Grid operators still send people on foot into high-voltage yards to read gauges, look at switches and find hot joints.
We want a tracked inspection robot with a raised camera head to make those rounds, by itself or steered by radio.

1. Volume: 20 a year. We are a sheet-metal and machine shop. No moulds or dies will be made for this product, and one fitter builds it with hand tools.
2. Ground: loose crushed stone, 80 mm kerbs and 15 degree ramps. It turns on the spot and drives at 1 m/s.
3. Size: it passes a 700 mm gap and is at most 1,350 mm long with the head raised. Mass is below 120 kg without payload.
4. View: a zoom camera and a thermal camera look from any height between 1.15 and 1.35 m. At the lowest position they stand at least 200 mm ahead of the vehicle's front, to see over barriers. The picture stays level at every height.
5. Aim: 300 degrees round, 40 degrees down to 80 degrees up, half a turn in 8 s. It returns to a stored direction within 0.5 degrees.
6. Payload: a further 3 kg instrument at the raised end, and 15 kg on the deck.
7. Supply: 48 V, 3 hours at an average of 300 W.
8. Weather: outdoors all year in rain and sun, up to 40 °C, IP55.
9. Safety: people beside it can stop it by hand. It cannot drive off while charging. A dead robot can be towed out on its tracks, and the head stays up when power fails.
10. Shared hull: our fire-fighting version uses the same hull. The rear wall therefore carries two hose connections, M68 x 2 with a 58 mm bore, 116 mm between centres. On this robot they are closed watertight.

---

**What the yard asks of it**

1. **Load case.** I size for 106 kg of robot, 3 kg at the head and 15 kg on the deck: 124 kg, or 1,216 N.
   - Ramp: 1,216 x sin 15° = 315 N, plus about 120 N of rolling drag. That is 435 N, or 21 Nm at each sprocket of 95.5 mm pitch radius.
   - Turning on the spot in stone is harder. With friction 0.8, about 0.8 m of belt in contact and tracks 0.45 m apart, each belt pulls 0.8 x 1,216 x 0.8 / 4 / 0.45 = 432 N, or 41 Nm.

**Getting the cameras up and forward**

2. **A boom, not a telescoping mast.** A mast could reach both heights, but the cameras must also stand 200 mm ahead of the front. On a mast that overhang is fixed. With the lamps 1,050 mm ahead of the rear tow eyes and the belt 142 mm behind them, the length becomes 1,392 mm with the head raised, over the 1,350 allowed. A 640 mm boom swinging from 10 to 80 degrees reaches forward only when it is low.

3. **A link keeps the head level.** A wrist motor would add an axis, a sensor and wiring. A flat link parallel to the boom needs none of them. Its pivots sit 75 mm from the boom's, 45 degrees below level, so its lever is still 75 x sin 55° = 61 mm at both ends of travel.

4. **A linear actuator lifts the boom.** At 10 degrees the head, payload and wrist (6.6 kg at 0.63 m) and the boom with its link (3 kg at 0.315 m) ask about 50 Nm. A spur or planetary gearmotor on the hinge would need a brake to hold that. A 1,000 N actuator with a self-locking screw holds without power. On an 80 mm crank it gives 72 Nm at 10 degrees and 54 Nm at 80, where only about 9 is needed. It uses 90 of its 100 mm stroke.

5. **The pedestal stands over the left track.** This leaves the deck free for the boxes and lets the battery lift straight out. The pedestal is welded 5052 plate on a 10 mm console. A bulkhead and a rib inside the hull back the console's gussets, so the 3 mm wall does not take the mast's roll alone.

**Hull and drives between two belts**

6. **A narrow sealed hull.** It is 260 mm wide, of 3 mm 5052 that folds and welds well. Blind bosses take the frame bolts, so no frame screw opens the hull. The hose connections are clamped through the rear panel by threaded caps with a gasket on each side.

7. **Motors lie along the hull.** A motor with brake and encoder is 120 + 35 + 25 = 180 mm long. Two end to end across the hull need 360 mm, and there are 254. Right-angle 30:1 reducers, 92 mm wide, fit side by side. Each drive gives 2.4 x 30 x 0.85 = 61 Nm, rated at 60 with a 120 peak. At 100 rpm and 600 mm a turn it runs 1 m/s. Turning on the ramp asks about 62 Nm, which is within peak only.

8. **The sprocket has its own bearings.** The belt pulls 50 mm outside the outer bearing. With bearing centres 43 mm apart, that bearing sees 2.2 times the pull: 2.7 kN at the 1,257 N peak, before belt tension. Two 6205 in a flanged housing take it: their static rating of 7.8 kN leaves 2.3 kN for that tension, and the reducer carries torque alone.

**Staying on the stones**

9. **Eight sprung wheels.** Idler and sprocket ride clear of the ground. Each wheel has 30 mm of bump and 11 of droop, on a 12 N/mm spring holding 144 N at ride height. The sprocket is raised, so at 80 mm height the belt leads the side plate's nose by about 25 mm.

10. **Steel track frames.** They are 4 mm S355. I estimate up to 286 MPa with the drive stalled on the idler, against a yield of 355. 5052 of the same thickness would yield.

11. **Belt tension.** An M10 screw draws the idler along a 44 mm slot, and an M20 nut clamps it. Slid fully forward from its working place with a new belt, the idler frees 2 x 36 = 72 mm of belt for fitting.

**Aiming**

12. **Pan.** The neck turns on two 6805 bearings round a hollow post. A worm gearmotor drives through 60:20 gears: 3 Nm x 3 x 0.9 = 8 Nm at 30 degrees/s. A 20 m/s gust on half the head asks about 0.2 Nm. Backlash is 0.06 mm at 30 mm radius, or 0.11 degrees. An absolute ring reads the head itself, and a slip ring carries power and Ethernet.

13. **Tilt.** Both cameras sit in a finned aluminium drum that sheds their 6 W. A second gearmotor turns it with 3 Nm. A pin in a groove stops it at -50 and +95 degrees, and the controller stops 5 degrees earlier.

**Power, stopping and recovery**

14. **Supply.** A 48 V, 25 Ah pack stands on the floor. A fuse block feeds the drivers through a contactor, and converters make 24 and 12 V.

15. **Safety circuits.** Three stop buttons in series drop the contactor and close the spring brakes. The charger's pilot signal holds the contactor open. A hand-held 24 V pack on the charge socket lifts both brakes of a dead robot, which has four tow eyes.

16. **Cables.** Head leads leave the hull on the left, loop over the fender for slack, and follow the boom in a 25 mm conduit. Box, boom and head each part at a keyed 14-way plug.

**Making, at 20 a year**

- Hull, covers, frames, pedestal and computer box: laser-cut and folded where needed; all but the covers are welded. Hull and frames are powder-coated.
- Pins, shafts, hubs, wheels and pan parts: turned. Swing arms, lever and wrist: milled.
- Sprockets: acetal halves, turned and then milled. Aluminium sleeves take the bolt load.
- Head shell and radio cover: sintered nylon, since there are no moulds. The head's bush seats are reamed in one pass afterwards.
- Boom: sawn slotted profile.
- Bought: motors, reducers, actuator, dampers, belts, bearings, seals, cameras, lidar, computer, battery and electrical units.

**Assembly and service**

1. Weld hull, frames and pedestal.
2. Fit wall fittings, then the converters; the rear stop button's nut and lead go in through the left converter's opening. Lower the drives onto their saddles, guided through the nose hatch.
3. Bolt on bearing housings and frames, then suspension, idlers and sprockets.
4. Lay each belt round the sprocket first and over the idler last, then tension it.
5. Fit battery and electronics shelf, test the brakes, close the hull, add deck boxes and side plates, then test the stop circuit.
6. Mount pedestal, boom and actuator, then the finished head.

For service, the battery lifts out under the rear cover. Two set screws release the camera drum's journals.

**Check against the brief**

- No moulds: met for our own pieces. The belt's maker has yet to confirm that he already has its mould; if not, the belt's size must change.
- One fitter with hand tools: not shown. The forces for the pressed axles and bearings, and the lifting of the hull, have to be worked out.
- Rounds alone or by radio: computer, lidar and radio are in the model; software and range are to be proved in a yard.
- Speed 1 m/s: met. Ramp and turning: torque met; stability to be tested.
- 80 mm kerb: to be tested.
- Loose stone: to be tested. If stones jam or throw the belt, it needs a scraper and a sprung idler.
- Width: met, 631 mm over screw heads. Length: met, 1,192 mm with the idler fully back and the boom up.
- Mass: my sum of the pieces is 106 kg, below 120; to be weighed.
- Camera height: met, 1.02 to 1.54 m. Forward reach at the camera windows: met, 251 mm at the lowest position and 213 mm at 1.15 m height. Level picture: met by the link's geometry.
- Aim: met, 340 degrees round, -45 to +90 tilt, half a turn in 6 s. Near full down tilt the head's front lip may cut into a wide picture; to be tested, and the lip lowered if it does. Return within 0.5 degrees: to be tested over the whole arm.
- 3 kg at the head: lifting is met at both ends of travel; jolts while driving with the boom low are to be tested. The instrument has no socket of its own and must bring its supply. 15 kg on the deck: strength to be tested; the free deck behind the radio box is only about 260 x 130 mm. Without fixings the load would slide off, so it is screwed to four blind M4 posts in the rear cover, 170 x 60 mm apart.
- Running time: met outside frost. A 20 Ah pack would give 960 Wh / 300 W = 3.2 h when new, and miss the 3 hours once it had lost a tenth of its capacity. The 25 Ah pack, about 2 kg heavier, gives 1,200 Wh x 0.8 / 300 W = 3.2 h with a fifth of its capacity lost. It is ordered to the tray's 160 x 230 x 210 mm: 155 Wh a litre, where bare cells hold over 200. Frost takes more, so its running time in winter has to be checked. Nor may LiFePO4 cells be charged below 0 °C: a battery heater, not in the model yet, or a frost-free charging place has to be settled.
- IP55: to be tested. The computer box breathes through louvres and relies on the sealing of each unit inside.
- 40 °C: to be tested. I estimate the cameras at 18 K above ambient in sun.
- Hand stop: met. The button on the deck serves the right, but from the left a person would reach 400 mm across to it, and from behind 530 mm over the radio box. A third button therefore stands on top of the left converter's box, over the rear of the track: 130 mm in from the left and 280 mm from behind, where the deck's load cannot hide it.
- Charging lock, towing and holding the head: met by circuit and screw; to be proved on the first robot.
- Hose connections: sizes met, with an M68 x 2 thread at both ends, since a plain outer mouth could not hold a hose. Its 8 mm of thread are enough: the 16 bar that I assume for the fire-fighting version pull with 5.8 kN, or 7 N/mm² of shear over half the thread's 1,660 mm². Tightness to be tested.

Weak spots I accept: the frame's margin at stall, a plain tension screw with only the front wheel as recoil, and no belt scraper. I do not accept that the pedestal hides part of the lidar's view to the left, where someone may stand: a second sensor must watch that side. This need is missed. The sector hidden at each boom angle, the sensor's kind and place, and its supply have to be worked out: the Ethernet switch has a port free, but all five 12 V outlets are taken.

The model that follows doesn't have this sensor; release waits for it.

design.py (build123d, millimetres) builds the pieces and their assembly, and ends with product, the parts list, where each made piece names the folder of its shop programs. Its other words: bodies: what moves as one, the first standing still; joins: how the copies of a body hold; joints: a tree, each at 0 in the pose drawn; stops: copies that meet at the end of a range; loops: pins that close a linkage; couples: gears, screws, belts and cables; rolls: how it runs on the floor; springs: their two ends; cables: drawn only; order: each copy with the way it comes from, and how far; show: about six seconds of the product at work; along: threaded on before the wire is fixed; carries: the load of its use; yearly: how many are made in a year; spec: the ratings, loads, sizes and flows of such a product; drives: what moves each axis; tools: tool points with their payload. Part 1 of 6:

FILE: design.py
"""Tracked substation inspection robot: welded hull, two rubber tracks, a levelled boom and a pan-tilt sensor head."""
import math
from collections import defaultdict
from functools import cache

from build123d import *

# x to the right, y forward from the rear tow eyes, z up. Plates along the robot are drawn in (y, z).

CLEAR = {3: 3.4, 4: 4.5, 5: 5.5, 6: 6.6, 8: 9, 10: 11}
PITCH = {3: 0.5, 4: 0.7, 5: 0.8, 6: 1, 8: 1.25, 10: 1.5, 20: 2.5}
CLINCH = {4: (5.4, 7.9, 2), 6: (8.7, 11, 4)}  # hole, body, height
STANDOFF_D = {3: 4.2, 4: 7.1}
E_CLIP = {8: (16, 1), 12: (23, 1.3)}  # DIN 6799 by groove: outside, thickness
CIRCLIP = {20: (19, 1.2), 25: (23.9, 1.2)}  # DIN 471 by shaft: groove, thickness
BEARING = {6202: (15, 21.4, 35, 11), 6204: (20, 28.6, 47, 14), 6205: (25, 33.6, 52, 15), 6805: (25, 28.8, 37, 7)}
PRESS = 0.04  # interference of pressed pins
RUN = 0.05  # play of a running pin, off the pin
SLIP = 0.02  # play of a bearing's standing inner ring, or of a keyed hub, off the shaft
TIGHT = {6202: 0.02, 6204: 0.025, 6805: 0.02}  # interference of a bearing in aluminium; it lasts to 65 C
FLOAT = 0.2  # end play behind a clip
EDGE_BREAK = 0.3  # of the cut edges that a hand meets, on plates too long to tumble; they are drawn square
SQUEEZE = 0.3  # of the flat rubber seals
GASKET_T, PAD_T, SEAL_T = 2, 4, 1.5
FOAM_T, LIMITER_T, LIMITER_D = 3, 2, 8  # closed-cell EPDM, squeezed by a third until the cover meets its limiters
BONDED_SEAL, BONDED_T = {3: (3.6, 7.5), 4: (4.5, 7), 5: (5.7, 9), 6: (6.7, 10), 8: (8.7, 13), 10: (10.7, 16)}, 1  # bore, outside
STUD_L, STUD_FLANGE = 12, (7.5, 1)  # ISO 13918 PT M6
LIFT = SEAL_T - SQUEEZE  # of a panel fitting on its sealing washer
TAP_DEPTH, SHAFT_TAP, POST_TAP, NECK_TAP = 18, 28, 12, 14  # depths of blind tapped holes
DOWEL_D, DOWEL_L, DOWEL_DEPTH = 4, 12, 8  # ISO 2338 m6 in reamed holes, half its length in each piece
LINK_SOCKET, BOOM_SOCKET, REAR_FITTING = (16, 22, 14, 12, 10), (25, 32, 14, 18, 12), (16, 32, 18, 15, 14)  # thread, collar, height, mouth, depth behind the panel
PLUG_OUTLET = (30, 27)  # of an angled plug, out from its axis and up from its socket's foot


def polar(r, angle, centre=(0, 0)):
    return centre[0] + r * math.cos(math.radians(angle)), centre[1] + r * math.sin(math.radians(angle))


def ring(d, count, start=0):
    return [polar(d / 2, start + 360 * k / count) for k in range(count)]


def grid(xs, ys):
    return [(x, y) for x in xs for y in ys]


def pair(x, middle=0):
    return middle - x, middle + x


# ---- Hull
HULL_X, HULL_T, HULL_R = 130, 3, 4
INNER_X = HULL_X - HULL_T
FLOOR_Z, DECK_Z, COVER_T = 100, 500, 3
RIM_Z = DECK_Z - COVER_T - LIMITER_T
RIM_T, OPENING_X = 5, 108
REAR_TOP, REAR_KINK, BAND_H = (10, RIM_Z), (45, 325), 40
REAR_CREASE = (REAR_TOP[0], RIM_Z - BAND_H)  # the rear panel stands upright above it
FLOOR_LINE = [(REAR_KINK[0], FLOOR_Z), (915, FLOOR_Z), (960, 145), (960, 420), (752, RIM_Z)]
NOSE_Y = FLOOR_LINE[2][0]
REAR_SLOPE = math.degrees(math.atan2(REAR_KINK[0] - REAR_CREASE[0], REAR_CREASE[1] - REAR_KINK[1]))
NOSE_SLOPE = math.atan2(RIM_Z - FLOOR_LINE[3][1], NOSE_Y - FLOOR_LINE[4][0])
RIM_Y = (REAR_TOP[0] + HULL_T, FLOOR_LINE[4][0] - HULL_T * math.sin(NOSE_SLOPE))  # the rim meets both ends
SEAM_Y, SCREWS_X = 347, 117
OPENINGS = [(34, SEAM_Y - 16), (SEAM_Y + 15, 734)]  # the battery passes the first; shelf and drives the second
REAR_COVER_SCREWS = [*grid((*pair(SCREWS_X), 0), (24, SEAM_Y - 9)), *grid(pair(SCREWS_X), (120,))]  # a key reaches each with the deck boxes on
DECK_COVER_SCREWS = [*grid((*pair(SCREWS_X), 0), (SEAM_Y + 8, 742)), *grid(pair(SCREWS_X), (420, 580))]  # the pair under the box's tray keeps the cover from bowing off its foam
BOSS_D, BOSS_L = 16, 23  # blind M8 bosses in the walls
DOUBLER_T, DOUBLER = 5, [(762, 105, 5), (909, 105, 5), (953, 149, 5), (953, 218, 5), (918, 246, 5), (790, 269, 5), (762, 269, 5)]  # under each reducer
HATCH, HATCH_T, HATCH_OPENING, HATCH_DOWN = (236, 180), 2, (196, 140), 118  # in the nose's slope, over the reducers
HATCH_SCREWS = [*grid((*pair(108), 0), pair(80)), *grid(pair(108), (0,))]
SKIRT_H = 20
INLET_X, FITTING_DOWN, INLET_DOWN, BREATHER_DOWN = 58, 19, 47, 109  # the fittings down the rear panel's band, the others down its slope
INLET_THREAD, INLET_PITCH = 68, 2
WING_Y, WING_Z, WING_L, WING_H, WING_X, WING_T = 165, 410, 150, 136, 287, 2
REAR_STOP, STOP_LEAD_Z = (-185, 140), 458  # a stop button on the left side box, in reach from the left and from behind; its lead passes the wall over the converter
CONVERTER, CONVERTER_EARS = (96, 70, 40), 58
LUG_AT, LUG_R, LUG_T, LUG_L = (0, 311), 23, 8, 90
NOSE_LUG_AT, NOSE_LUG_DIP = (985, 267), 6  # with the two at the tail, four eyes to tow or sling it by; the dip leaves room for their seams over the drives
PORT_AT, PORT_D = (880, 362), 25  # the boom's socket on the left, blanked on the right
WALL_SOCKET = (742, 412)  # the actuator's and angle sensor's on the left, the CAN service port on the right
LAMP_X, LAMP_Z, LAMP_BASE_T, LAMP_BOLTS = 72, 386, 8, grid(pair(13), (-33,))
LAMPS_AT = grid(pair(LAMP_X), (LAMP_Z,))
LAMP_BOSSES = [p for at in LAMPS_AT for p in grid(pair(LAMP_BOLTS[1][0], at[0]), (LAMP_Z + LAMP_BOLTS[0][1],))]
CONSOLE_Z, CONSOLE_T, CONSOLE_Y, CONSOLE_X = 333, 10, (606, 764), 258
GUSSET_T, GUSSET_W = 6, 26
BULKHEAD_Y, BULKHEAD_Z, BULKHEAD_T, WALL_RIB_W = CONSOLE_Y[1] - GUSSET_T, 300, 2, 18  # behind the console's gussets
TABS_AT, TAB, TAB_T = grid((146,), (370, 830)), (26, 30), 6  # under the fenders

# ---- Tracks and wheels
TRACK_X, TRACK_W, TRACK_PITCH, CARCASS, TREAD, CORD = 225, 145, 50, 10, 6, 5.5
LUG_W, LUG_H, LUG_BASE, LUG_TIP = 32, 18, 20, 10  # drive lugs
GROOVE_W = 36
TEETH, SPROCKET_R, SPROCKET_AT = 12, 90, (897, 188)  # the track's ramp leads the side plate's nose up to 200 high
IDLER_R, WHEEL_R, IDLER_LIFT = 107, 50, 14  # idler and sprocket ride clear of the ground, so that the hull stands on its springs alone
IDLER_AT = (-11, IDLER_R + CARCASS + TREAD + IDLER_LIFT)
WHEEL_Z = WHEEL_R + CARCASS + TREAD
WHEEL_YS = [*[255 + 165 * k for k in range(3)], 795]  # all sprung; the front one turns the belt's corner, and is its recoil: it keeps the belt taut, and gives 14 of it to a stone on a rim
ROLLER_AT = (396, 246)
FRAME_T, FRAME_TOP = 4, 263
FRAME_X = HULL_X + FRAME_T
MID = TRACK_X - FRAME_X  # the track's middle, from the frame's face
SWING_L, SWING_ANGLE, SWING_RANGE = 90, 35, (-9, 21)  # drawn at ride height, with 11 of droop and 30 of bump at the wheel
SWING_BOSS, SWING_WEB, SWING_HUB, SWING_HUB_D, SWING_Z = 30, 12, 18, 27, 13
PIVOT_D, PIVOT_BUSH_D, PIVOT_COLLAR_D, PIVOT_BORE = 18, 20, 26, (8, 40)
DAMPER_L, DAMPER_ANGLE, DAMPER_EYE, DAMPER_Z, DAMPER_SEAT, DAMPER_GLAND = 130, 83, 12, 16, 17, 74
PIVOTS = [polar(SWING_L, SWING_ANGLE, (y, WHEEL_Z)) for y in WHEEL_YS]
DAMPER_TOPS = [polar(DAMPER_L, DAMPER_ANGLE, (y, WHEEL_Z)) for y in WHEEL_YS]
DAMPER_RANGE = [DAMPER_L - math.dist(DAMPER_TOPS[0], polar(SWING_L, 180 + SWING_ANGLE - a, PIVOTS[0])) for a in SWING_RANGE]
SPACERS_AT, SPACER_TUBE = [(184, 122), (776, 170)], (15, 7)
BOLT_OFFSET = 26  # a frame bolt stands on each side of each pivot, so that the wheel's load goes straight into the hull
FRAME_BOLTS = [*[p for y, z in PIVOTS for p in grid(pair(BOLT_OFFSET, y), (z,))], *grid((66, 90), (IDLER_AT[1],)), (85, DAMPER_TOPS[0][1]),
               (ROLLER_AT[0], ROLLER_AT[1] - BOLT_OFFSET), (SPACERS_AT[1][0], FRAME_TOP - 14)]
FRAME_TAIL, SPIGOT_D, TENSION_T = -62, 12, 8
SLIDE, COLLAR_D, COLLAR_L = (60, 33, 8), 34, 20  # the slide plate spreads the moment of the idler's axle along the slot
TENSION_Z = SLIDE[2] + COLLAR_L / 2
TENSION_SLOT = (-19, 25)  # the idler goes back as the track wears; forward it frees 72 of belt, and the lugs need 54 to cross its rim
RIB_GAP, RIB_H, RIB_Y = 35, 32, (FRAME_TAIL + 4, 170)  # two ribs take the track's pull off the frame's tail; they are welded on their outer sides, and guide the slide plate
WHEEL_HALF, WHEEL_HUB, IDLER_HALF, IDLER_HUB, WHEEL_RIM = 44, 22, 40, 22, 3
CROSSBAR_AT, CROSSBAR = (-42, 199), (36, 16)
CROSSBAR_SCREWS = [(y, CROSSBAR_AT[1]) for y in pair(9, CROSSBAR_AT[0])]
SKID_Y, SKID_H = (-62, 42), 30
SKID_SCREWS = [(y, FLOOR_Z - 20) for y in (-45, 20)]
PLATE_X, PLATE_T, FENDER_Z, FENDER_CHAMFER, FENDER_Y, FENDER_KNEE = 308, 3, 331, 20, (335, 925), 955
BUMPER_D, BUMPER_H = 15, 8  # on the idler's axle, behind the side plate's tail

# ---- Track drive, along the shaft from the hull's outer face
HOUSING_PCD, HOUSING_SPIGOT, HOUSING_FLANGE = 80, 62, 10
REDUCER_X = INNER_X - DOUBLER_T
HOUSING_SEATS = (9, 37)  # the shoulders of the two 6205
DRIVE_MID = TRACK_X - HULL_X
HUB_D, HUB_NOSE = 38, HOUSING_SEATS[1] + BEARING[6205][3]
SPROCKET_WEB, SPROCKET_HALF, SPROCKET_PCD, SPROCKET_SLEEVE_D, LARGE_WASHER_T = 24, 40, 84, 16, 2
HUB_END = DRIVE_MID + SPROCKET_WEB + 6
KEY, KEYS_AT, KEYWAY_DEPTH, KEYWAY_TOP = (8, 7, 40), (-50, 95), 4, 15.8  # DIN 6885 A 8 x 7 x 40
ORING_GROOVE = (94, 99.4, 1.5)  # outside the bolts
HUB_CAP_D, HUB_CAP_T, HUB_CAP_GROOVE, SHAFT_END = 46, 6, (36, 41.4), HUB_END - 3  # the cap's O-ring lies outside the keyway
REDUCER_W, REDUCER_R, REDUCER_L = 92, 54, 135
MOTOR_W, MOTOR_L, MOTOR_PCD, MOTOR_FLANGE, BRAKE_L, ENCODER_L, RATIO = 80, 120, 90, 8, 35, 25, 30
MOTOR_X = REDUCER_X - REDUCER_W / 2
REDUCER_NECK, SADDLE_PLAY = 90, 0.3

# ---- Battery and electrics
BATTERY, BATTERY_Y, TRAY_T = (160, 230, 210), 190, 2
BATTERY_Z = FLOOR_Z + HULL_T + TRAY_T
STRAP_X, STRAP_W, STRAP_T, STRAP_R = 95, 30, 1.5, 3
PAD_GAP, END_GAP = 3, PAD_T + 0.5  # the foam pad over the battery is squeezed; those at its ends leave it free to lift
HANDLE_Y, HANDLE_L, HANDLE_D, HANDLE_CLEAR = 50, 130, 14, 38
POSTS_AT, POST_L = [*grid(pair(90), (378,)), *grid(pair(20), (704,))], 185
SHELF_Z, SHELF_T, SHELF_X, SHELF_Y = FLOOR_Z + HULL_T + POST_L, 4, 105, (366, 716)
DRIVERS_AT, DRIVER_EARS = grid(pair(54), (622,)), 62
CONTACTOR_AT, FUSE_AT, RELAY_AT, SMALL_EARS = (-54, 518), (-54, 468), (-54, 418), 40
CHARGE_RELAY_AT, RELEASE_RELAY_AT, POWER_RELAY, POWER_RELAY_EARS = (-36, 380), (36, 380), (38, 24, 35), 25
BOARD, BOARD_T = (90, 60), 1.6
BOARD_HOLES = grid(pair(BOARD[0] / 2 - 4), pair(BOARD[1] / 2 - 4))
HULL_PLUGS = {"24 V": (-32, -22), "12 V": (-20, -22), "relay": (-2, -22), "boom": (22.5, -22), "computer": (-27, 22), "drivers": (-9, 22), "lamps": (9, 22), "brakes": (27, 22)}
MOTOR_PLUGS = dict(zip(("motor A", "motor B", "in", "out"), grid(pair(24), pair(22))))
HULL_BOARD_AT, BOOM_BOARD_AT, BOARD_LIFT = (52, 506), (52, 426), 10

# ---- Deck boxes
BOX_X, BOX_Y, BOX_T, BOX_Z, BOX_TOP, BOX_RIM_T = 111, (452, 696), 2, 572, 660, 4
BOX_MID = sum(BOX_Y) / 2
BOX_RIM_Z = BOX_TOP - COVER_T - LIMITER_T
BOX_SCREWS = grid(pair(101), (462, 546, 630))
RAIL, RAIL_WALL, RAIL_X, RAIL_L, MOUNT_D, CAP_T = 40, 2, 85, 284, 25, 3
MOUNTS_AT, MOUNT_H = grid(pair(RAIL_X), pair(98, BOX_MID)), BOX_Z - BOX_T - DECK_Z - RAIL
COMPUTER_AT, SWITCH_AT, TERMINALS_AT, TERMINALS = (0, 612), (42, 505), (-52, 530), (64, 26, 22)
DECK_SOCKET, FLOOR_SOCKET = (40, 490), (-48, 490)  # apart, so that the lead between deck and box lies in a loop
DECK_STOP, BOX_STOP = (88, 385), (640, 620)  # stop buttons: upright behind the computer box, and in its right wall
COMPUTER_HOLES, SWITCH_HOLES, TERMINAL_HOLES = grid(pair(50), pair(40)), grid(pair(25), (0,)), grid(pair(22), (0,))
BOX_SOCKETS, LOUVRES, LOUVRE_ZS, LOUVRE = grid((-14, 16, 46), (598,)), [482 + 16 * k for k in range(9)], (20, 45), (20, 6)
LIDAR_AT, LIDAR_D, LIDAR_BANDS, LIDAR_PCD = (0, 602), 66, (36, 20, 22), 44
LIDAR_SOCKET = (570, 641)  # in the right wall
NAV_AT, NAV, NAV_HOLES = (0, 694), (252, 100, 32), grid(pair(60), (-30,))
RADIO_Y, RADIO, RADIO_Z, RADIO_BASE_T = 236, (252, 190, 48), 514, 3
RADIO_POSTS, RADIO_POST_L = grid(pair(85), pair(60)), 14
LOAD_POSTS = grid(pair(85), (50, 110))  # behind the radio box; the deck's load is screwed to them
RADIO_PITCH, RADIO_HOLE, SCALLOP = 59, 3.8, (12, 11)  # the M3 holes take up the print's 0.6 of scatter from corner to corner; a scallop's run and width
RADIO_SCREWS = grid([RADIO_PITCH * k for k in range(-2, 3)], pair(87))
RADIO_PANEL, MODULE_HOLES = (204, 150, 2), grid(pair(50), (0,))

# ---- Boom
BOOM_X, BOOM_W, BOOM_L, BOOM_ANGLE, BOOM_RANGE = -205, 50, 640, 40, (10, 80)
HINGE = (590, 742)
WRIST = polar(BOOM_L, BOOM_ANGLE, HINGE)
PIN_D, BUSH_D, BUSH_FLANGE = 16, 18, 1
CHEEK_T, FOOT_T, WEB_T = 6, 8, 3
CHEEK_GAP = BOOM_W + 2 * (BUSH_FLANGE + 0.3)  # the play outlasts the welding jig
FOOT_Z = CONSOLE_Z + CONSOLE_T + FOOT_T
FOOT_Y = 690
FOOT_BOLTS = grid(pair(40, BOOM_X), pair(50, FOOT_Y))  # four M8 on 100 x 80
FOOT_DOWELS, FOOT_DOWEL = [(-148, 656), (-248, 724)], (6, 16)
REAR_WEB = [(664, FOOT_Z + 2), (530, 668), (546, 728)]
FRONT_WEB = [(704, FOOT_Z + 52), (604, 640)]
LINK_OFFSET, LINK_T, LINK_PIN = polar(75, -45), 8, 10  # the levelling link stays a finger's 25 clear of the boom
LINK_AT = (HINGE[0] + LINK_OFFSET[0], HINGE[1] + LINK_OFFSET[1])
LEVER_PIN, LEVER_W, LEVER_T, LEVER_BOLTS, LEVER_GAP = polar(80, 172), 36, 10, (48, 68), 10
CRANK_HEAD = (14, 2)  # sunk in the lever's back
PIN_HEAD, PIN_FLAT, SET_SCREW_Z = (20, 2), (7, 1), 4  # the hinge pin's head is sunk in the lever's floor; its flat's length and depth
LEVER_X = BOOM_X + BOOM_W / 2 + LEVER_GAP
ROD_AT = polar(80, 172 + BOOM_ANGLE, HINGE)
ACTUATOR_AT, ACTUATOR_X, ACTUATOR_D, ACTUATOR_EYE = (695, 380), -152, 36, 16
MAGNET = (6, 2.5)
SENSOR_EARS = [polar(21, a) for a in (60, 240)]
CONDUIT_D, GUIDE_D, CLIPS_AT, STAY_AT = 25, 32, (340, 610), (652, 722)  # the conduit slides 45 each way in the wider clip on the pedestal
WRIST_T, WRIST_TOP, WRIST_SCREWS, WRIST_DOWELS = 25, 40, (-15, 45), (-3, 33)
WRIST_X = BOOM_X + CHEEK_GAP / 2
PAYLOAD_AT, WRIST_WINDOW, WRIST_WINDOW_D = (37, -24), (29, 7), 24
PAYLOAD_HOLES = grid(pair(15, PAYLOAD_AT[0]), pair(10, PAYLOAD_AT[1]))  # the payload's seat: four M5 on 30 x 20 in the wrist's inboard face, under the head and clear of its sweep
HEAD_PLATE_T = 6
DOWEL_SLOT_L = 6  # the head plate's rear dowel locates it; the front one only clocks it, in a slot along the line of the two
PAN = (-118, WRIST[0] + 15, WRIST[1] + WRIST_TOP + HEAD_PLATE_T)

# ---- Head, about the pan axis, from the top of the head plate
POST_BOLTS, POST_FLANGE, POST_BORE, POST_TOP, POST_PCD = grid(pair(25), pair(25)), 6, 13, 41.7, 19.5  # four M5 on a 50 square
PILOT_D, PILOT_H, POST_SPIGOT_L, POST_DOWEL = 24, 2, HEAD_PLATE_T, (33, 0)  # the post's spigot, and the gearmotors'
WHEEL_DOWELS, WHEEL_DOWEL = [polar(POST_PCD / 2, a) for a in (30, 150)], (3, 10)
SLIP_RING_D, SLIP_RING_Z, ROTOR_D = 12.4, (22, 46), 7
RING_SCREWS, RING_FLANGE_T, RING_PLUG = ring(POST_PCD, 3, 60), 1.5, (11, 8)  # the slip ring's plug passes the bores of post, wheel and chassis
CHAMBER_D, ROTOR_HOLE = 18, 14  # the slip ring's 80 mm of spare lead lie coiled in the post's chamber
SOCKET_FLANGE, SOCKET_SCREWS, SOCKET_BACK = (29, 29, 2.5), grid(pair(11.5), pair(11.5)), (15, 6)  # MIL-DTL-26482 flange, shell size 14
PAN_BEARINGS, WHEEL_WEB = (11.5, 31), 4
PAN_SEAL, TILT_SEAL, LIP_SEAL_T = (28, 37), (16, 24), 4
ENCODER_RING, READ_HEAD_H, READ_GAP, READ_HOLES = (35, 47, 2), 6, 0.5, grid((0,), pair(8.5))  # bore, outside, thickness
SHIM, THRUST_WASHER = (3, 6, 0.5), (16, 30, 1.5)  # DIN 988 shims, picked from 0.1 to 1, set each read head's gap
READ_R = (ENCODER_RING[0] + ENCODER_RING[1]) / 4
MODULE, WHEEL_TEETH, PINION_TEETH, GEAR_Z, GEAR_W, BACKLASH = 1, 60, 20, 36, 8, 0.03  # 0.11 degrees of pan, which the seal's drag holds against wind
PINION_ANGLE = 240
PINION_AT = polar(MODULE * (WHEEL_TEETH + PINION_TEETH) / 2, PINION_ANGLE)
NECK_R, NECK_KNEE, NECK_TOP, NECK_BOSS_R, NECK_CUP_R = 68, 30, 50, 22, 59
NECK_STEPS = [(NECK_CUP_R, 27), (46, 18.5), (34, 11)]  # radius and floor of the hollow round the bearings' boss
NECK_SCREWS, NECK_DOWELS = [polar(63, a) for a in (10, 80, 145, 215)], [polar(63, a) for a in (45, 180)]
DISH_T, CHASSIS_T = 3, 3
VENT_AT, VENT_HOLE, VENT = (-77, 0), 5, (14, 0.3)  # the head breathes through a membrane on its floor, sheltered by the dish's skirt
HEAD_Z, HEAD_TOP, HEAD_X, HEAD_Y, HEAD_WALL, MASK_T = NECK_TOP + DISH_T, 172, 110, (-72, 78), 2.5, 3
HEAD_SIDE, HEAD_FLAT, MASK_FLAT = (86, 148), 90, 81
HEAD_SCREWS = [*grid(pair(68), (66,)), *grid(pair(68), (-62,))]
TILT_AT, DRUM_R, DRUM_HALF, DRUM_FACE, DRUM_BACK, WELL_WALL = (32, 120), 46, 55, 37, -35, 5
GEARBOX, GEARBOX_HOLES = (58, 40, 26), grid((-14, 32), pair(14))
SIDE_SCREWS = [(y, sum(HEAD_SIDE) / 2) for y in (HEAD_Y[0] + 5, HEAD_Y[1] - 5)]
CHASSIS_BACK, HEAD_BOARD_Z = -68, 124
ZOOM_X, THERMAL_X, WINDOW_D, WINDOW_T = -12, 26, (32, 26), 2
CAMERA_HOLES = pair(10)
DRUM_WALL, FIN_T, FIN_PITCH, FINS = 3, 2, 12, 10
SOCKET_L, JOURNAL_IN, JOURNAL_FLAT, DRUM_SET_X, DRUM_SET_L = 10, 9, (8, 1), 50, 20  # each journal stops short of its socket's floor, and a set screw holds it by its flat
TILT_END_PLAY = 0.1  # set with a feeler before the trunnion's screw is tightened
TILT_RANGE, STOP_R, STOP_PIN, STOP_GROOVE = (-50, 95), 21, (6, 16), (6.4, 4.5)  # a pin ahead of the axis ends the tilt in a groove of the drum; the controller stops 5 short
FACE, FACE_T, FACE_OPENING, OPENING_R, FACE_SEAL = (2 * DRUM_HALF, 58), 3, (86, 47), 10.5, (94, 55)
FACE_SCREWS, FACE_TAP = grid(pair(50), pair(20)), 9


# ---- Sketch helpers
def outline(points):
    """A face through (x, y) or (x, y, corner radius)."""
    corners = []
    for a, p, b in zip(points[-1:] + points[:-1], points, points[1:] + points[:1]):
        at = Vector(p[:2])
        if len(p) < 3 or not p[2]:
            corners.append([at])
            continue
        u, v = (Vector(a[:2]) - at).normalized(), (Vector(b[:2]) - at).normalized()
        half = math.acos(u.dot(v)) / 2
        leg = p[2] / math.tan(half)
        corners.append([at + u * leg, at + (u + v).normalized() * (p[2] / math.sin(half) - p[2]), at + v * leg])
    edges = [Edge.make_three_point_arc(*c) for c in corners if len(c) > 1]
    edges += [Edge.make_line(c[-1], d[0]) for c, d in zip(corners, corners[1:] + corners[:1]) if (c[-1] - d[0]).length > 1e-6]
    face = Face(Wire(edges))
    return face if face.normal_at().Z > 0 else -face


def folded(line, t, r):
    """The section of a bent sheet: t thick to the left of the line, inside radius r."""
    pts = [Vector(p) for p in line]
    ways = [(b - a).normalized() for a, b in zip(pts, pts[1:])]
    near, far = [], []
    for p, u, v in zip(pts, ways[:1] + ways, ways + ways[-1:]):
        q, turn = p + Vector(-u.Y - v.Y, u.X + v.X) * (t / (1 + u.dot(v))), u.cross(v).Z
        radii = (0, 0) if abs(turn) < 1e-9 else (r + t, r) if turn > 0 else (r, r + t)
        near.append((p.X, p.Y, radii[0]))
        far.append((q.X, q.Y, radii[1]))
    return outline(near + far[::-1])


def chamfered(profile):
    """The corners of a turned profile; (r, z, c) stands for a chamfer of c."""
    points = []
    for a, p, b in zip(profile[-1:] + profile[:-1], profile, profile[1:] + profile[:1]):
        if len(p) < 3:
            points.append(p)
        else:
            points += [tuple(p[k] + (q[k] - p[k]) * p[2] / math.dist(p[:2], q[:2]) for k in (0, 1)) for q in (a, b)]
    return points


def section(profile):
    """The half section of a turned piece, to revolve about z."""
    return Plane.XZ * outline(chamfered(profile))


def groove(r, z, d, width):
    """Profile points of a groove to diameter d, from z upward, in a shaft of radius r."""
    return [(r, z), (d / 2, z), (d / 2, z + width), (r, z + width)]


def wrap(circles, more=0):
    """The outline of a belt round (x, y, r), given anticlockwise."""
    spans = []
    for (x, y, r), (u, v, s) in zip(circles, circles[1:] + circles[:1]):
        spans.append(math.degrees(math.atan2(v - y, u - x) - math.acos((r - s) / math.hypot(u - x, v - y))))
    edges = []
    for c, d, a, b in zip(circles, circles[1:] + circles[:1], spans[-1:] + spans[:-1], spans):
        edges.append(Edge.make_three_point_arc(*(polar(c[2] + more, a + (b - a) % 360 * k / 2, c) for k in range(3))))
        edges.append(Edge.make_line(polar(c[2] + more, b, c), polar(d[2] + more, b, d)))
    return edges


def gear(teeth):
    """Involute teeth of 20 degrees, the first on +x."""
    pitch = MODULE * teeth / 2
    base, root, tip = pitch * math.cos(math.radians(20)), pitch - 1.25 * MODULE, pitch + MODULE
    involute = lambda r: math.tan(a := math.acos(min(base / r, 1))) - a
    half = lambda r: math.degrees((math.pi * MODULE / 2 - BACKLASH) / (2 * pitch) + involute(pitch) - involute(r))
    low, edges = max(base, root), []
    radii = (low, pitch, tip)
    for k in range(teeth):
        a, b = 360 * k / teeth, 360 * (k + 1) / teeth
        for s in (-1, 1):
            edges.append(Edge.make_three_point_arc(*(polar(r, a + s * half(r)) for r in radii)))
            if low > root:
                edges.append(Edge.make_line(polar(root, a + s * half(low)), polar(low, a + s * half(low))))
        edges.append(Edge.make_three_point_arc(*(polar(tip, a + s * half(tip)) for s in (-1, 0, 1))))
        edges.append(Edge.make_three_point_arc(polar(root, a + half(low)), polar(root, (a + b) / 2), polar(root, b - half(low))))
    return Face(Wire(edges))


def holes(points, d, plane=Plane.XY, depth=None):
    """Holes square to a plane: through all, or to a depth under it."""
    with Locations(*[plane.location * Pos(*p) for p in points]):
        if depth:
            Cylinder(d / 2, depth, align=(Align.CENTER, Align.CENTER, Align.MAX), mode=Mode.SUBTRACT)
        else:
            Cylinder(d / 2, 3000, mode=Mode.SUBTRACT)


def lead_ins(points, d, *planes):
    """0.5 chamfers at the mouths of bores."""
    with Locations(*[plane.location * Pos(*p, -0.25) for p in points for plane in planes]):
        Cone(d / 2, d / 2 + 0.5, 0.5, mode=Mode.SUBTRACT)


def cutouts(points, d):
    """Round holes in the sketch in hand."""
    with Locations(*points):
        Circle(d / 2, mode=Mode.SUBTRACT)


def block(xs, ys, zs, mode=Mode.ADD):
    with Locations((sum(xs) / 2, sum(ys) / 2, sum(zs) / 2)):
        Box(abs(xs[1] - xs[0]), abs(ys[1] - ys[0]), abs(zs[1] - zs[0]), mode=mode)


def rod(d, zs, points=((0, 0),), plane=Plane.XY, mode=Mode.ADD):
    with Locations(*[plane.location * Pos(*p, sum(zs) / 2) for p in points]):
        Cylinder(d / 2, abs(zs[1] - zs[0]), mode=mode)


def panel(xs, ys, r):
    return outline([(xs[0], ys[0], r), (xs[1], ys[0], r), (xs[1], ys[1], r), (xs[0], ys[1], r)])


def centred(size, r):
    return panel(pair(size[0] / 2), pair(size[1] / 2), r)


def shifted(points, by):
    return [(p[0] + by[0], p[1] + by[1]) for p in points]


def span(low, size):
    return low, low + size


CUT = Mode.SUBTRACT
FRONT = Plane((0, 0, 0), (-1, 0, 0), (0, 1, 0))  # looks forward: (-x, z), depth along +y
REAR_BAND = Plane((0, *REAR_TOP), (1, 0, 0), (0, -1, 0))
REAR_PANEL = Plane((0, *REAR_CREASE), (1, 0, 0), (0, *polar(1, 180 + REAR_SLOPE)))  # outside of the sloping panel: (x, up the slope)
HATCH_SEAT = Plane((0, *polar(HATCH_DOWN, -math.degrees(NOSE_SLOPE), FLOOR_LINE[4])), (1, 0, 0), (0, math.sin(NOSE_SLOPE), math.cos(NOSE_SLOPE)))


# ---- Hull
@cache
def make_hull_side():
    with BuildPart() as part:
        with BuildSketch():
            add(outline([FLOOR_LINE[0], *[(*p, HULL_R + HULL_T) for p in FLOOR_LINE[1:4]], FLOOR_LINE[4], REAR_TOP, REAR_CREASE, REAR_KINK]))
            cutouts([SPROCKET_AT], HOUSING_SPIGOT + 0.4)
            cutouts(shifted(ring(HOUSING_PCD, 6), SPROCKET_AT), CLEAR[8])
            cutouts(FRAME_BOLTS, BOSS_D + 0.3)
            cutouts([PORT_AT], PORT_D + 0.5)
            cutouts([WALL_SOCKET], 12.5)
            cutouts([(REAR_STOP[1], STOP_LEAD_Z)], 5)  # on the right it opens into the closed side box
            cutouts(grid(pair(CONVERTER_EARS, WING_Y), (WING_Z,)), CLINCH[4][0])
            add(panel(pair(CONVERTER[0] / 2 + 1, WING_Y), pair(CONVERTER[1] / 2 + 1, WING_Z), 3), mode=CUT)
        extrude(amount=HULL_T)
    return part.part


@cache
def make_doubler():
    with BuildPart() as part:
        with BuildSketch():
            add(outline(DOUBLER))
            cutouts([SPROCKET_AT], HOUSING_SPIGOT + 0.4)
            cutouts(shifted(ring(HOUSING_PCD, 6), SPROCKET_AT), CLEAR[8])
            cutouts([p for p in FRAME_BOLTS if p[0] > DOUBLER[0][0]], BOSS_D + 0.3)
        extrude(amount=DOUBLER_T)
    return part.part


BOSS = [(0, -BOSS_L), (BOSS_D / 2, -BOSS_L, 1), (BOSS_D / 2, 0, 0.5), (0, 0)]


@cache
def make_boss():
    """Flush with the wall's outside and welded round inside it, so that no screw opens the hull."""
    with BuildPart() as part:
        revolve(section(BOSS), Axis.Z)
        holes([(0, 0)], 8, depth=TAP_DEPTH)
    return part.part


@cache
def make_floor():
    with BuildPart() as part:
        extrude(Plane.YZ * folded(FLOOR_LINE, HULL_T, HULL_R), INNER_X, both=True)
        holes(LAMPS_AT, 12, FRONT.offset(NOSE_Y), HULL_T)
        holes(LAMP_BOSSES, BOSS_D + 0.3, FRONT.offset(NOSE_Y), HULL_T)
        extrude(HATCH_SEAT * centred(HATCH_OPENING, 10), -HULL_T, mode=CUT)
        holes(HATCH_SCREWS, CLINCH[4][0], HATCH_SEAT, HULL_T)
    return part.part


@cache
def make_hatch():
    with BuildPart() as part:
        with BuildSketch():
            add(centred(HATCH, 10))
            cutouts(HATCH_SCREWS, CLEAR[4])
        extrude(amount=HATCH_T)
    return part.part


@cache
def make_hatch_gasket():
    with BuildPart() as part:
        with BuildSketch():
            add(centred(HATCH, 10))
            add(centred(HATCH_OPENING, 10), mode=CUT)
            cutouts(HATCH_SCREWS, LIMITER_D + 0.5)
        extrude(amount=FOAM_T)
    return part.part


@cache
def make_saddle():
    """Stands on the floor, and holds a motor with its reducer in line with the wall's bore until they are bolted."""
    y, z = SPROCKET_AT
    floor, neck, motor, step = FLOOR_Z + HULL_T, z - REDUCER_NECK / 2 - SADDLE_PLAY, z - MOTOR_W / 2 - SADDLE_PLAY, y - REDUCER_L - 2
    with BuildPart() as part:
        with BuildSketch():
            add(outline([(step - 50, floor), (y + 14, floor), (y + 36, floor + 22), (y + 36, neck), (step, neck), (step, motor), (step - 50, motor, 3)]))
            cutouts([SPROCKET_AT], 2 * (REDUCER_R + SADDLE_PLAY))
            add(panel((step - 36, y - 44), (floor + 11, neck - 11), 6), mode=CUT)
        extrude(amount=HULL_T)
    return part.part


@cache
def make_bulkhead():
    """Takes the mast's roll from the console's front gusset to both walls and the nose's slope; the leads pass its window."""
    top = RIM_Z - (BULKHEAD_Y + BULKHEAD_T - FLOOR_LINE[4][0]) * math.tan(NOSE_SLOPE) - HULL_T / math.cos(NOSE_SLOPE)
    with BuildPart() as part:
        with BuildSketch():
            add(panel(pair(INNER_X), (BULKHEAD_Z, top), 0))
            add(panel(pair(45), (345, 450), 20), mode=CUT)
        extrude(amount=BULKHEAD_T)
    return part.part


@cache
def make_wall_rib():
    """Behind the console's rear gusset, from floor to rim; narrower beside the motor."""
    low, high, edge, motor = FLOOR_Z + HULL_T, RIM_Z - RIM_T, INNER_X - WALL_RIB_W, SPROCKET_AT[1] + MOTOR_W / 2
    with BuildPart() as part:
        extrude(outline([(INNER_X, low), (INNER_X, high), (edge, high), (edge, motor + 20, 20), (edge + 6, motor - 10, 20), (edge + 6, low)]), GUSSET_T)
    return part.part


@cache
def make_fender_tab():
    with BuildPart() as part:
        extrude(outline([(0, -TAB[1] / 2), (TAB[0], -TAB[1] / 2, 6), (TAB[0], TAB[1] / 2, 6), (0, TAB[1] / 2)]), TAB_T)
        holes([(TABS_AT[0][0] - HULL_X, 0)], 6)
    return part.part


@cache
def make_rear_panel():
    with BuildPart() as part:
        extrude(Plane.YZ * folded([REAR_TOP, REAR_CREASE, REAR_KINK, (REAR_KINK[0], FLOOR_Z + HULL_T)], HULL_T, HULL_R), INNER_X, both=True)
        for face, down, d in ((REAR_BAND, FITTING_DOWN, 16), (REAR_PANEL, INLET_DOWN, INLET_THREAD), (REAR_PANEL, BREATHER_DOWN, 12)):
            holes(grid(pair(INLET_X), (-down,)), d + 0.5, face, HULL_T)
    return part.part


@cache
def make_deck_rim():
    with BuildPart() as part:
        with BuildSketch():
            add(panel(pair(INNER_X), RIM_Y, 0))
            for ys in OPENINGS:
                add(panel(pair(OPENING_X), ys, 6), mode=CUT)
        extrude(amount=RIM_T)
        holes(REAR_COVER_SCREWS + DECK_COVER_SCREWS, 5)
    return part.part


@cache
def make_deck_gasket():
    with BuildPart() as part:
        with BuildSketch():
            add(panel(pair(INNER_X), (REAR_TOP[0] + 2, RIM_Y[1]), 3))
            for ys in OPENINGS:
                add(panel(pair(OPENING_X), ys, 6), mode=CUT)
            cutouts(REAR_COVER_SCREWS + DECK_COVER_SCREWS, LIMITER_D + 0.5)
        extrude(amount=FOAM_T)
    return part.part


@cache
def make_rear_cover():
    half = HULL_X + 1 + COVER_T
    with BuildPart() as part:
        extrude(Plane.XZ.offset(-REAR_TOP[0] + 2) * folded([(half, -SKIRT_H), (half, 0), (-half, 0), (-half, -SKIRT_H)], COVER_T, HULL_R), SEAM_Y - REAR_TOP[0] + 1.5, (0, 1, 0))
        holes(REAR_COVER_SCREWS, CLEAR[5])
        holes(shifted(RADIO_POSTS, (0, RADIO_Y)) + LOAD_POSTS, STANDOFF_D[4])
    return part.part


@cache
def make_deck_cover():
    with BuildPart() as part:
        with BuildSketch():
            add(panel(pair(HULL_X), (SEAM_Y + 0.5, RIM_Y[1] + 2), 3))
            cutouts(DECK_COVER_SCREWS, CLEAR[5])
            cutouts(MOUNTS_AT, CLEAR[6])
            cutouts([DECK_SOCKET], LINK_SOCKET[0] + 0.5)
            cutouts([DECK_STOP], PORT_D + 0.5)
        extrude(amount=COVER_T)
    return part.part


@cache
def make_wing_wall():
    """Top and one end of a side box; the second copy is turned half round."""
    y, z = WING_L / 2, WING_H / 2
    with BuildPart() as part:
        extrude(folded([(y, z), (-y, z), (-y, WING_T - z)], WING_T, WING_T), WING_X - WING_T - HULL_X)
    return part.part


@cache
def make_left_wing_top():
    """A wing wall with the rear stop button's hole in its top."""
    with BuildPart() as part:
        add(make_wing_wall())
        holes([(WING_Y - REAR_STOP[1], -HULL_X - REAR_STOP[0])], PORT_D + 0.5, Plane.XZ)
    return part.part


@cache
def make_wing_end():
    with BuildPart() as part:
        extrude(panel(pair(WING_L / 2), pair(WING_H / 2), 3), WING_T)
    return part.part


@cache
def make_tow_lug():
    with BuildPart() as part:
        with BuildSketch():
            add(outline([(-LUG_R, -LUG_R, LUG_R), (LUG_L, -LUG_R, 4), (LUG_L, LUG_R, 4), (-LUG_R, LUG_R, LUG_R)]))
            cutouts([(0, 0)], 18)
        extrude(amount=LUG_T)
    return part.part


@cache
def make_console():
    """The shelf over the left fender that carries the pedestal."""
    with BuildPart() as part:
        with BuildSketch():
            add(outline([(-HULL_X, CONSOLE_Y[0]), (-HULL_X, CONSOLE_Y[1]), (-CONSOLE_X, CONSOLE_Y[1], 10), (-CONSOLE_X, CONSOLE_Y[0] + 18, 10), (-HULL_X - 40, CONSOLE_Y[0], 10)]))
            add(panel(pair(24, BOOM_X), pair(34, FOOT_Y), 10), mode=CUT)
        extrude(amount=CONSOLE_T)
        holes(FOOT_BOLTS, 8)
        holes(FOOT_DOWELS, FOOT_DOWEL[0])
    return part.part


@cache
def gusset(height, top):
    with BuildPart() as part:
        extrude(outline([(0, 0), (GUSSET_W, 0), (top, height, 3), (0, height)]), GUSSET_T)
    return part.part


def make_rear_gusset():
    return gusset(115, 10)


def make_front_gusset():  # low enough for the actuator to come out over it
    return gusset(90, 5)


# The inlets of the firefighting chassis, blanked inside: M68 x 2, 58 bore
INLET = [(29, -17, 0.5), (INLET_THREAD / 2, -17, 1.5), *groove(INLET_THREAD / 2, -4, INLET_THREAD - 3, 4)[:3], (50, 0, 0.5), (50, 8, 1.5), (44, 8), (44, 18, 2),
         (37, 18, 1), (37, 14), (INLET_THREAD / 2, 14, 0.5), (INLET_THREAD / 2, 6), (INLET_THREAD / 2 + 0.5, 6), (INLET_THREAD / 2 + 0.5, 3), (29, 3, 0.5)]
INLET_CAP = [(0, -20), (39, -20, 2), (39, 0, 0.5), (INLET_THREAD / 2, 0, 0.5), (INLET_THREAD / 2, -12), (INLET_THREAD / 2 + 0.5, -12), (INLET_THREAD / 2 + 0.5, -16), (0, -16)]


@cache
def make_hose_inlet():
    with BuildPart() as part:
        revolve(section(INLET), Axis.Z)
    return part.part


@cache
def make_inlet_gasket():
    with BuildPart() as part:
        with BuildSketch():
            Circle(42)
            cutouts([(0, 0)], INLET_THREAD + 0.5)
        extrude(amount=GASKET_T)
    return part.part


@cache
def make_inlet_cap():
    with BuildPart() as part:
        revolve(section(INLET_CAP), Axis.Z)
    return part.part


# ---- Side plates
def side_plate():
    """The right side plate with its fender; x from its inner face."""
    top = FENDER_Z - FENDER_CHAMFER - 8
    inner = HULL_X + 6 - PLATE_X
    with BuildPart() as part:
        with BuildSketch(Plane.YZ):
            add(outline([(-69, 59, 82), (866, 46, 80), (988, 158, 110), (990, 262, 50), (935, top, 20), (FENDER_Y[0], top), (FENDER_Y[0], 281, 14), (-69, 216, 84)]))
            add(outline([(885, 132, 5), (682, 140, 5), (762, 62, 6), (826, 70, 6)]), mode=CUT)
            add(outline([(668, 136, 5), (622, 70, 5), (738, 62, 5)]), mode=CUT)
            add(outline([(612, 168, 16), (638, 132, 16), (584, 82, 20), (448, 84, 20), (422, 133, 20), (460, 170, 20)]), mode=CUT)
            cutouts([*SPACERS_AT, ROLLER_AT], CLEAR[8])
        extrude(amount=PLATE_T)
        fender = [(PLATE_T, top), (PLATE_T, FENDER_Z - FENDER_CHAMFER), (PLATE_T - FENDER_CHAMFER, FENDER_Z), (inner, FENDER_Z)]
        extrude(Plane.XZ.offset(-FENDER_Y[0]) * folded(fender, PLATE_T, HULL_R), FENDER_Y[1] - FENDER_Y[0], (0, 1, 0))
        knee = (FENDER_KNEE, FENDER_Z)
        extrude(Plane.YZ.offset(inner) * folded([polar(70, -40, knee), knee, (FENDER_Y[1], FENDER_Z)], PLATE_T, HULL_R), -inner - FENDER_CHAMFER - 3, (1, 0, 0))
        corners = [e for e in part.edges().filter_by(GeomType.LINE) if abs(e.length - PLATE_T) < 1e-6 and e.center().X < -FENDER_CHAMFER]
        fillet([e for e in corners if not FENDER_Y[0] + 1 < e.center().Y < knee[0] + 20], 8)
        holes(shifted(TABS_AT, (-PLATE_X, 0)), CLEAR[6], Plane.XY.offset(FENDER_Z), PLATE_T)
    return part.part


@cache
def make_right_side_plate():
    return side_plate()


@cache
def make_left_side_plate():
    with BuildPart() as part:
        add(mirror(side_plate(), Plane.YZ, mode=Mode.PRIVATE))
    return part.part


@cache
def make_crossbar():
    with BuildPart() as part:
        extrude(panel(pair(CROSSBAR[0] / 2), pair(CROSSBAR[1] / 2), 3), 2 * HULL_X)
        for end in (Plane.XY.offset(2 * HULL_X), -Plane.XY):
            holes([(y - CROSSBAR_AT[0], 0) for y, _ in CROSSBAR_SCREWS], 6, end, TAP_DEPTH)
    return part.part


@cache
def make_skid_plate():
    with BuildPart() as part:
        line = [(HULL_X, FLOOR_Z - SKID_H), (HULL_X, FLOOR_Z), (-HULL_X, FLOOR_Z), (-HULL_X, FLOOR_Z - SKID_H)]
        extrude(Plane.XZ.offset(-SKID_Y[0]) * folded(line, HULL_T, HULL_R), SKID_Y[1] - SKID_Y[0], (0, 1, 0))
        with BuildSketch(Plane.XY.offset(FLOOR_Z)):
            add(outline([(-52, 24, 4), (0, -48, 4), (52, 24, 4)]))
            for s in (-1, 1):
                add(outline([(s * 108, -46, 4), (s * 24, -46, 4), (s * 74, 24, 4), (s * 108, 24, 4)]))
        extrude(amount=-HULL_T, mode=CUT)
        holes(SKID_SCREWS, CLINCH[6][0], Plane.YZ)
    return part.part


# ---- Battery and shelf
@cache
def make_battery_tray():
    y = BATTERY[1] / 2 + TRAY_T + END_GAP
    with BuildPart() as part:
        extrude(Plane.YZ * folded([(-y, STRAP_W + 6), (-y, 0), (y, 0), (y, STRAP_W + 6)], TRAY_T, TRAY_T), STRAP_X + 8, both=True)
        extrude([Pos(0, at) * centred((120, 76), 10) for at in pair(52)], TRAY_T, mode=CUT)
    return part.part


STRAP_LINE = [(-STRAP_X - 10, 0), (-BATTERY[0] / 2 - 2, 0), (-BATTERY[0] / 2 - 2, BATTERY[2] + PAD_GAP)]  # its left half


@cache
def make_battery_strap():
    with BuildPart() as part:
        extrude(Plane.XZ * folded(STRAP_LINE + [(-x, z) for x, z in STRAP_LINE[::-1]], STRAP_T, STRAP_R), STRAP_W / 2, both=True)
        holes(grid(pair(STRAP_X), (0,)), STUD_FLANGE[0] + 0.5)
    return part.part


@cache
def make_battery_pad():
    with BuildPart() as part:
        extrude(panel(pair(BATTERY[0] / 2 - 5), pair(STRAP_W / 2), 3), PAD_T)
    return part.part


SHELF_POST = [(0, 0), (7, 0, 0.5), (7, POST_L, 0.5), (0, POST_L)]


@cache
def make_shelf_post():
    with BuildPart() as part:
        revolve(section(SHELF_POST), Axis.Z)
        for end in (Plane.XY.offset(POST_L), -Plane.XY):
            holes([(0, 0)], 6, end, TAP_DEPTH)
        holes([(0, 0)], STUD_FLANGE[0] + 0.5, -Plane.XY, STUD_FLANGE[1] + 0.5)
    return part.part


DRIVER_SCREWS = [(x, y + e) for x, y in DRIVERS_AT for e in pair(DRIVER_EARS)]
SMALL_SCREWS = [(x + e, y) for x, y in (CONTACTOR_AT, FUSE_AT, RELAY_AT) for e in pair(SMALL_EARS)]
SMALL_SCREWS += [(x + e, y) for x, y in (CHARGE_RELAY_AT, RELEASE_RELAY_AT) for e in pair(POWER_RELAY_EARS)]
SHELF_STANDOFFS = shifted(BOARD_HOLES, HULL_BOARD_AT) + shifted(BOARD_HOLES, BOOM_BOARD_AT)


@cache
def make_shelf():
    with BuildPart() as part:
        with BuildSketch():
            add(panel(pair(SHELF_X), SHELF_Y, 8))
            cutouts(POSTS_AT, CLEAR[6])
            with Locations(*DRIVERS_AT):
                RectangleRounded(62, 92, 10, mode=CUT)
            with Locations(HULL_BOARD_AT, BOOM_BOARD_AT):
                RectangleRounded(64, 52, 10, mode=CUT)
            with Locations(CONTACTOR_AT, FUSE_AT, RELAY_AT):
                RectangleRounded(56, 32, 10, mode=CUT)
            cutouts(SHELF_STANDOFFS, STANDOFF_D[3])
        extrude(amount=SHELF_T)
        holes(DRIVER_SCREWS + SMALL_SCREWS, 4)
    return part.part


@cache
def make_board():
    with BuildPart() as part:
        with BuildSketch():
            add(panel(pair(BOARD[0] / 2), pair(BOARD[1] / 2), 0))
            cutouts(BOARD_HOLES, 3.2)
        extrude(amount=BOARD_T)
    return part.part


def make_hull_board():
    return make_board()


def make_motor_board():
    return make_board()


def make_head_board():
    return make_board()

@cache
def make_track_frame():
    """The same plate for both sides: a keel, and from each pivot a tower that leans on the hull and carries the damper. Its pins are welded to the outer face."""
    low, high = PIVOTS[0][1], DAMPER_TOPS[0][1]
    bottom, keel, top, nose = low - 17, low + 14, high + 16, PIVOTS[-1][0] + BOLT_OFFSET + 14
    ys = [y for y, _ in DAMPER_TOPS]
    flanks = [[(p[0] + ahead, keel, 10), (y + 8, top, 12)] for p, y, ahead in zip(PIVOTS, ys, (18, 18, 18, -4))]  # the last clears the sprocket's housing
    backs = [[(y - 20, top, 12), (y + 6, keel, 6)] for y in ys]
    backs[1] = [(ROLLER_AT[0] + 10, FRAME_TOP, 12), (ROLLER_AT[0] - 17, FRAME_TOP, 12), (ROLLER_AT[0] - 17, top, 20), backs[1][1]]  # the second carries the roller too
    backs[3] = [(SPACERS_AT[1][0] + 9, FRAME_TOP, 12), (SPACERS_AT[1][0] - 14, FRAME_TOP, 12), (SPACERS_AT[1][0] - 14, keel, 8)]  # and the fourth a spacer of the side plate
    towers = [p for flank, back in zip(flanks[::-1], backs[::-1]) for p in flank + back]
    with BuildPart() as part:
        with BuildSketch():
            add(outline([(FRAME_TAIL, 68, 6), (36, 68, 6), (68, bottom, 10), (nose, bottom, 10), (nose, keel, 8), *towers, (205, keel, 20), (RIB_Y[1] + 4, 164, 20), (112, 164, 8), (98, top, 12), (FRAME_TAIL, top, 6)]))
            add(panel((-18, 68), (167, high + 2), 10), mode=CUT)
            add(panel((-33, 8), (78, 108), 10), mode=CUT)
            add(panel((SPACERS_AT[1][0] + 14, ys[3] + 12), (keel + 2, high - 24), 12), mode=CUT)
            for a, b in zip(PIVOTS, PIVOTS[1:]):
                add(panel((a[0] + 44, b[0] - 64), (bottom + 9, keel - 9), 6), mode=CUT)
            with Locations((sum(TENSION_SLOT) / 2, IDLER_AT[1])):
                SlotCenterToCenter(TENSION_SLOT[1] - TENSION_SLOT[0], 20.5, mode=CUT)
            cutouts([*PIVOTS, *DAMPER_TOPS, *SPACERS_AT, ROLLER_AT], SPIGOT_D + 0.3)
            cutouts(FRAME_BOLTS, CLEAR[8])
            cutouts(CROSSBAR_SCREWS + SKID_SCREWS, CLEAR[6])
        extrude(amount=FRAME_T)
    return part.part


@cache
def make_tension_lug():
    with BuildPart() as part:
        with BuildSketch():
            add(panel((0, RIB_H), pair(RIB_GAP / 2), 0))
            cutouts([(TENSION_Z, 0)], CLEAR[10])
        extrude(amount=TENSION_T)
    return part.part


@cache
def make_frame_rib():
    with BuildPart() as part:
        extrude(outline([(RIB_Y[0], 0), (RIB_Y[1], 0), (RIB_Y[1], 6, 2), (90, RIB_H, 30), (RIB_Y[0], RIB_H, 3)]), FRAME_T)
    return part.part


@cache
def make_slide_plate():
    with BuildPart() as part:
        with BuildSketch():
            add(centred(SLIDE, 4))
            cutouts([(0, 0)], 20.5)
        extrude(amount=SLIDE[2])
    return part.part


def clip_groove(r, z, size):
    return groove(r, z, size, E_CLIP[size][1] + 0.05)


# Pins and axles stand on the frame's face, z outward
SPIGOT = [(0, 0.5 - FRAME_T), (SPIGOT_D / 2, 0.5 - FRAME_T, 0.5), (SPIGOT_D / 2, 0)]
PIVOT_CLIP, DAMPER_CLIPS, WHEEL_CLIP = SWING_Z + SWING_BOSS + BUSH_FLANGE + FLOAT, (DAMPER_Z - DAMPER_EYE / 2 - 1.25, DAMPER_Z + DAMPER_EYE / 2 + FLOAT), MID + WHEEL_HUB + FLOAT
WEB_CLIP, IDLER_CLIP = SWING_Z + SWING_BOSS - SWING_WEB - E_CLIP[12][1] - 0.05, MID + IDLER_HUB + FLOAT
REACH, HUB_FACE = PLATE_X - FRAME_X, SWING_Z + SWING_BOSS + SWING_HUB
IDLER_END = REACH - BUMPER_H + SQUEEZE
JOURNAL_R, PIVOT_R, EYE_R = ((d - RUN) / 2 for d in (PIN_D, PIVOT_D, 10))
AXLE_R, IDLER_AXLE_R, SHAFT_R = ((BEARING[n][0] - SLIP) / 2 for n in (6202, 6204, 6205))
PIVOT_PIN = [*SPIGOT, (PIVOT_COLLAR_D / 2, 0), (PIVOT_COLLAR_D / 2, SWING_Z - BUSH_FLANGE, 0.5), (PIVOT_R, SWING_Z - BUSH_FLANGE), *clip_groove(PIVOT_R, PIVOT_CLIP, 12),
             (PIVOT_R, PIVOT_CLIP + 4, 0.8), (0, PIVOT_CLIP + 4)]
DAMPER_PIN = [*SPIGOT, (8, 0), (8, DAMPER_Z - DAMPER_EYE / 2, 0.5), (EYE_R, DAMPER_Z - DAMPER_EYE / 2), *clip_groove(EYE_R, DAMPER_CLIPS[1], 8), (EYE_R, DAMPER_CLIPS[1] + 3.5, 0.5), (0, DAMPER_CLIPS[1] + 3.5)]
ROLLER_AXLE = [*SPIGOT, (10, 0), (10, MID - WHEEL_HUB, 0.5), (AXLE_R, MID - WHEEL_HUB), *clip_groove(AXLE_R, WHEEL_CLIP, 12), (AXLE_R, REACH, 0.8), (0, REACH)]
PLATE_SPACER = [(SPACER_TUBE[1] / 2, SPIGOT[0][1]), *SPIGOT[1:], (SPACER_TUBE[0] / 2, 0), (SPACER_TUBE[0] / 2, REACH, 0.5), (SPACER_TUBE[1] / 2, REACH)]
WHEEL_JOURNAL = [(10, MID - WHEEL_HUB, 0.5), (AXLE_R, MID - WHEEL_HUB), *clip_groove(AXLE_R, WHEEL_CLIP, 12), (AXLE_R, WHEEL_CLIP + 4, 0.8), (0, WHEEL_CLIP + 4)]
WHEEL_AXLE = [(0, DAMPER_CLIPS[0] - 2.5), (EYE_R, DAMPER_CLIPS[0] - 2.5, 0.5), *clip_groove(EYE_R, DAMPER_CLIPS[0], 8), (EYE_R, DAMPER_Z + DAMPER_EYE / 2), (7.5, DAMPER_Z + DAMPER_EYE / 2, 0.5),
              *clip_groove(7.5, WEB_CLIP, 12), (7.5, WEB_CLIP + 1.5), ((PIN_D + PRESS) / 2, WEB_CLIP + 2.5), ((PIN_D + PRESS) / 2, HUB_FACE), (10, HUB_FACE), *WHEEL_JOURNAL]
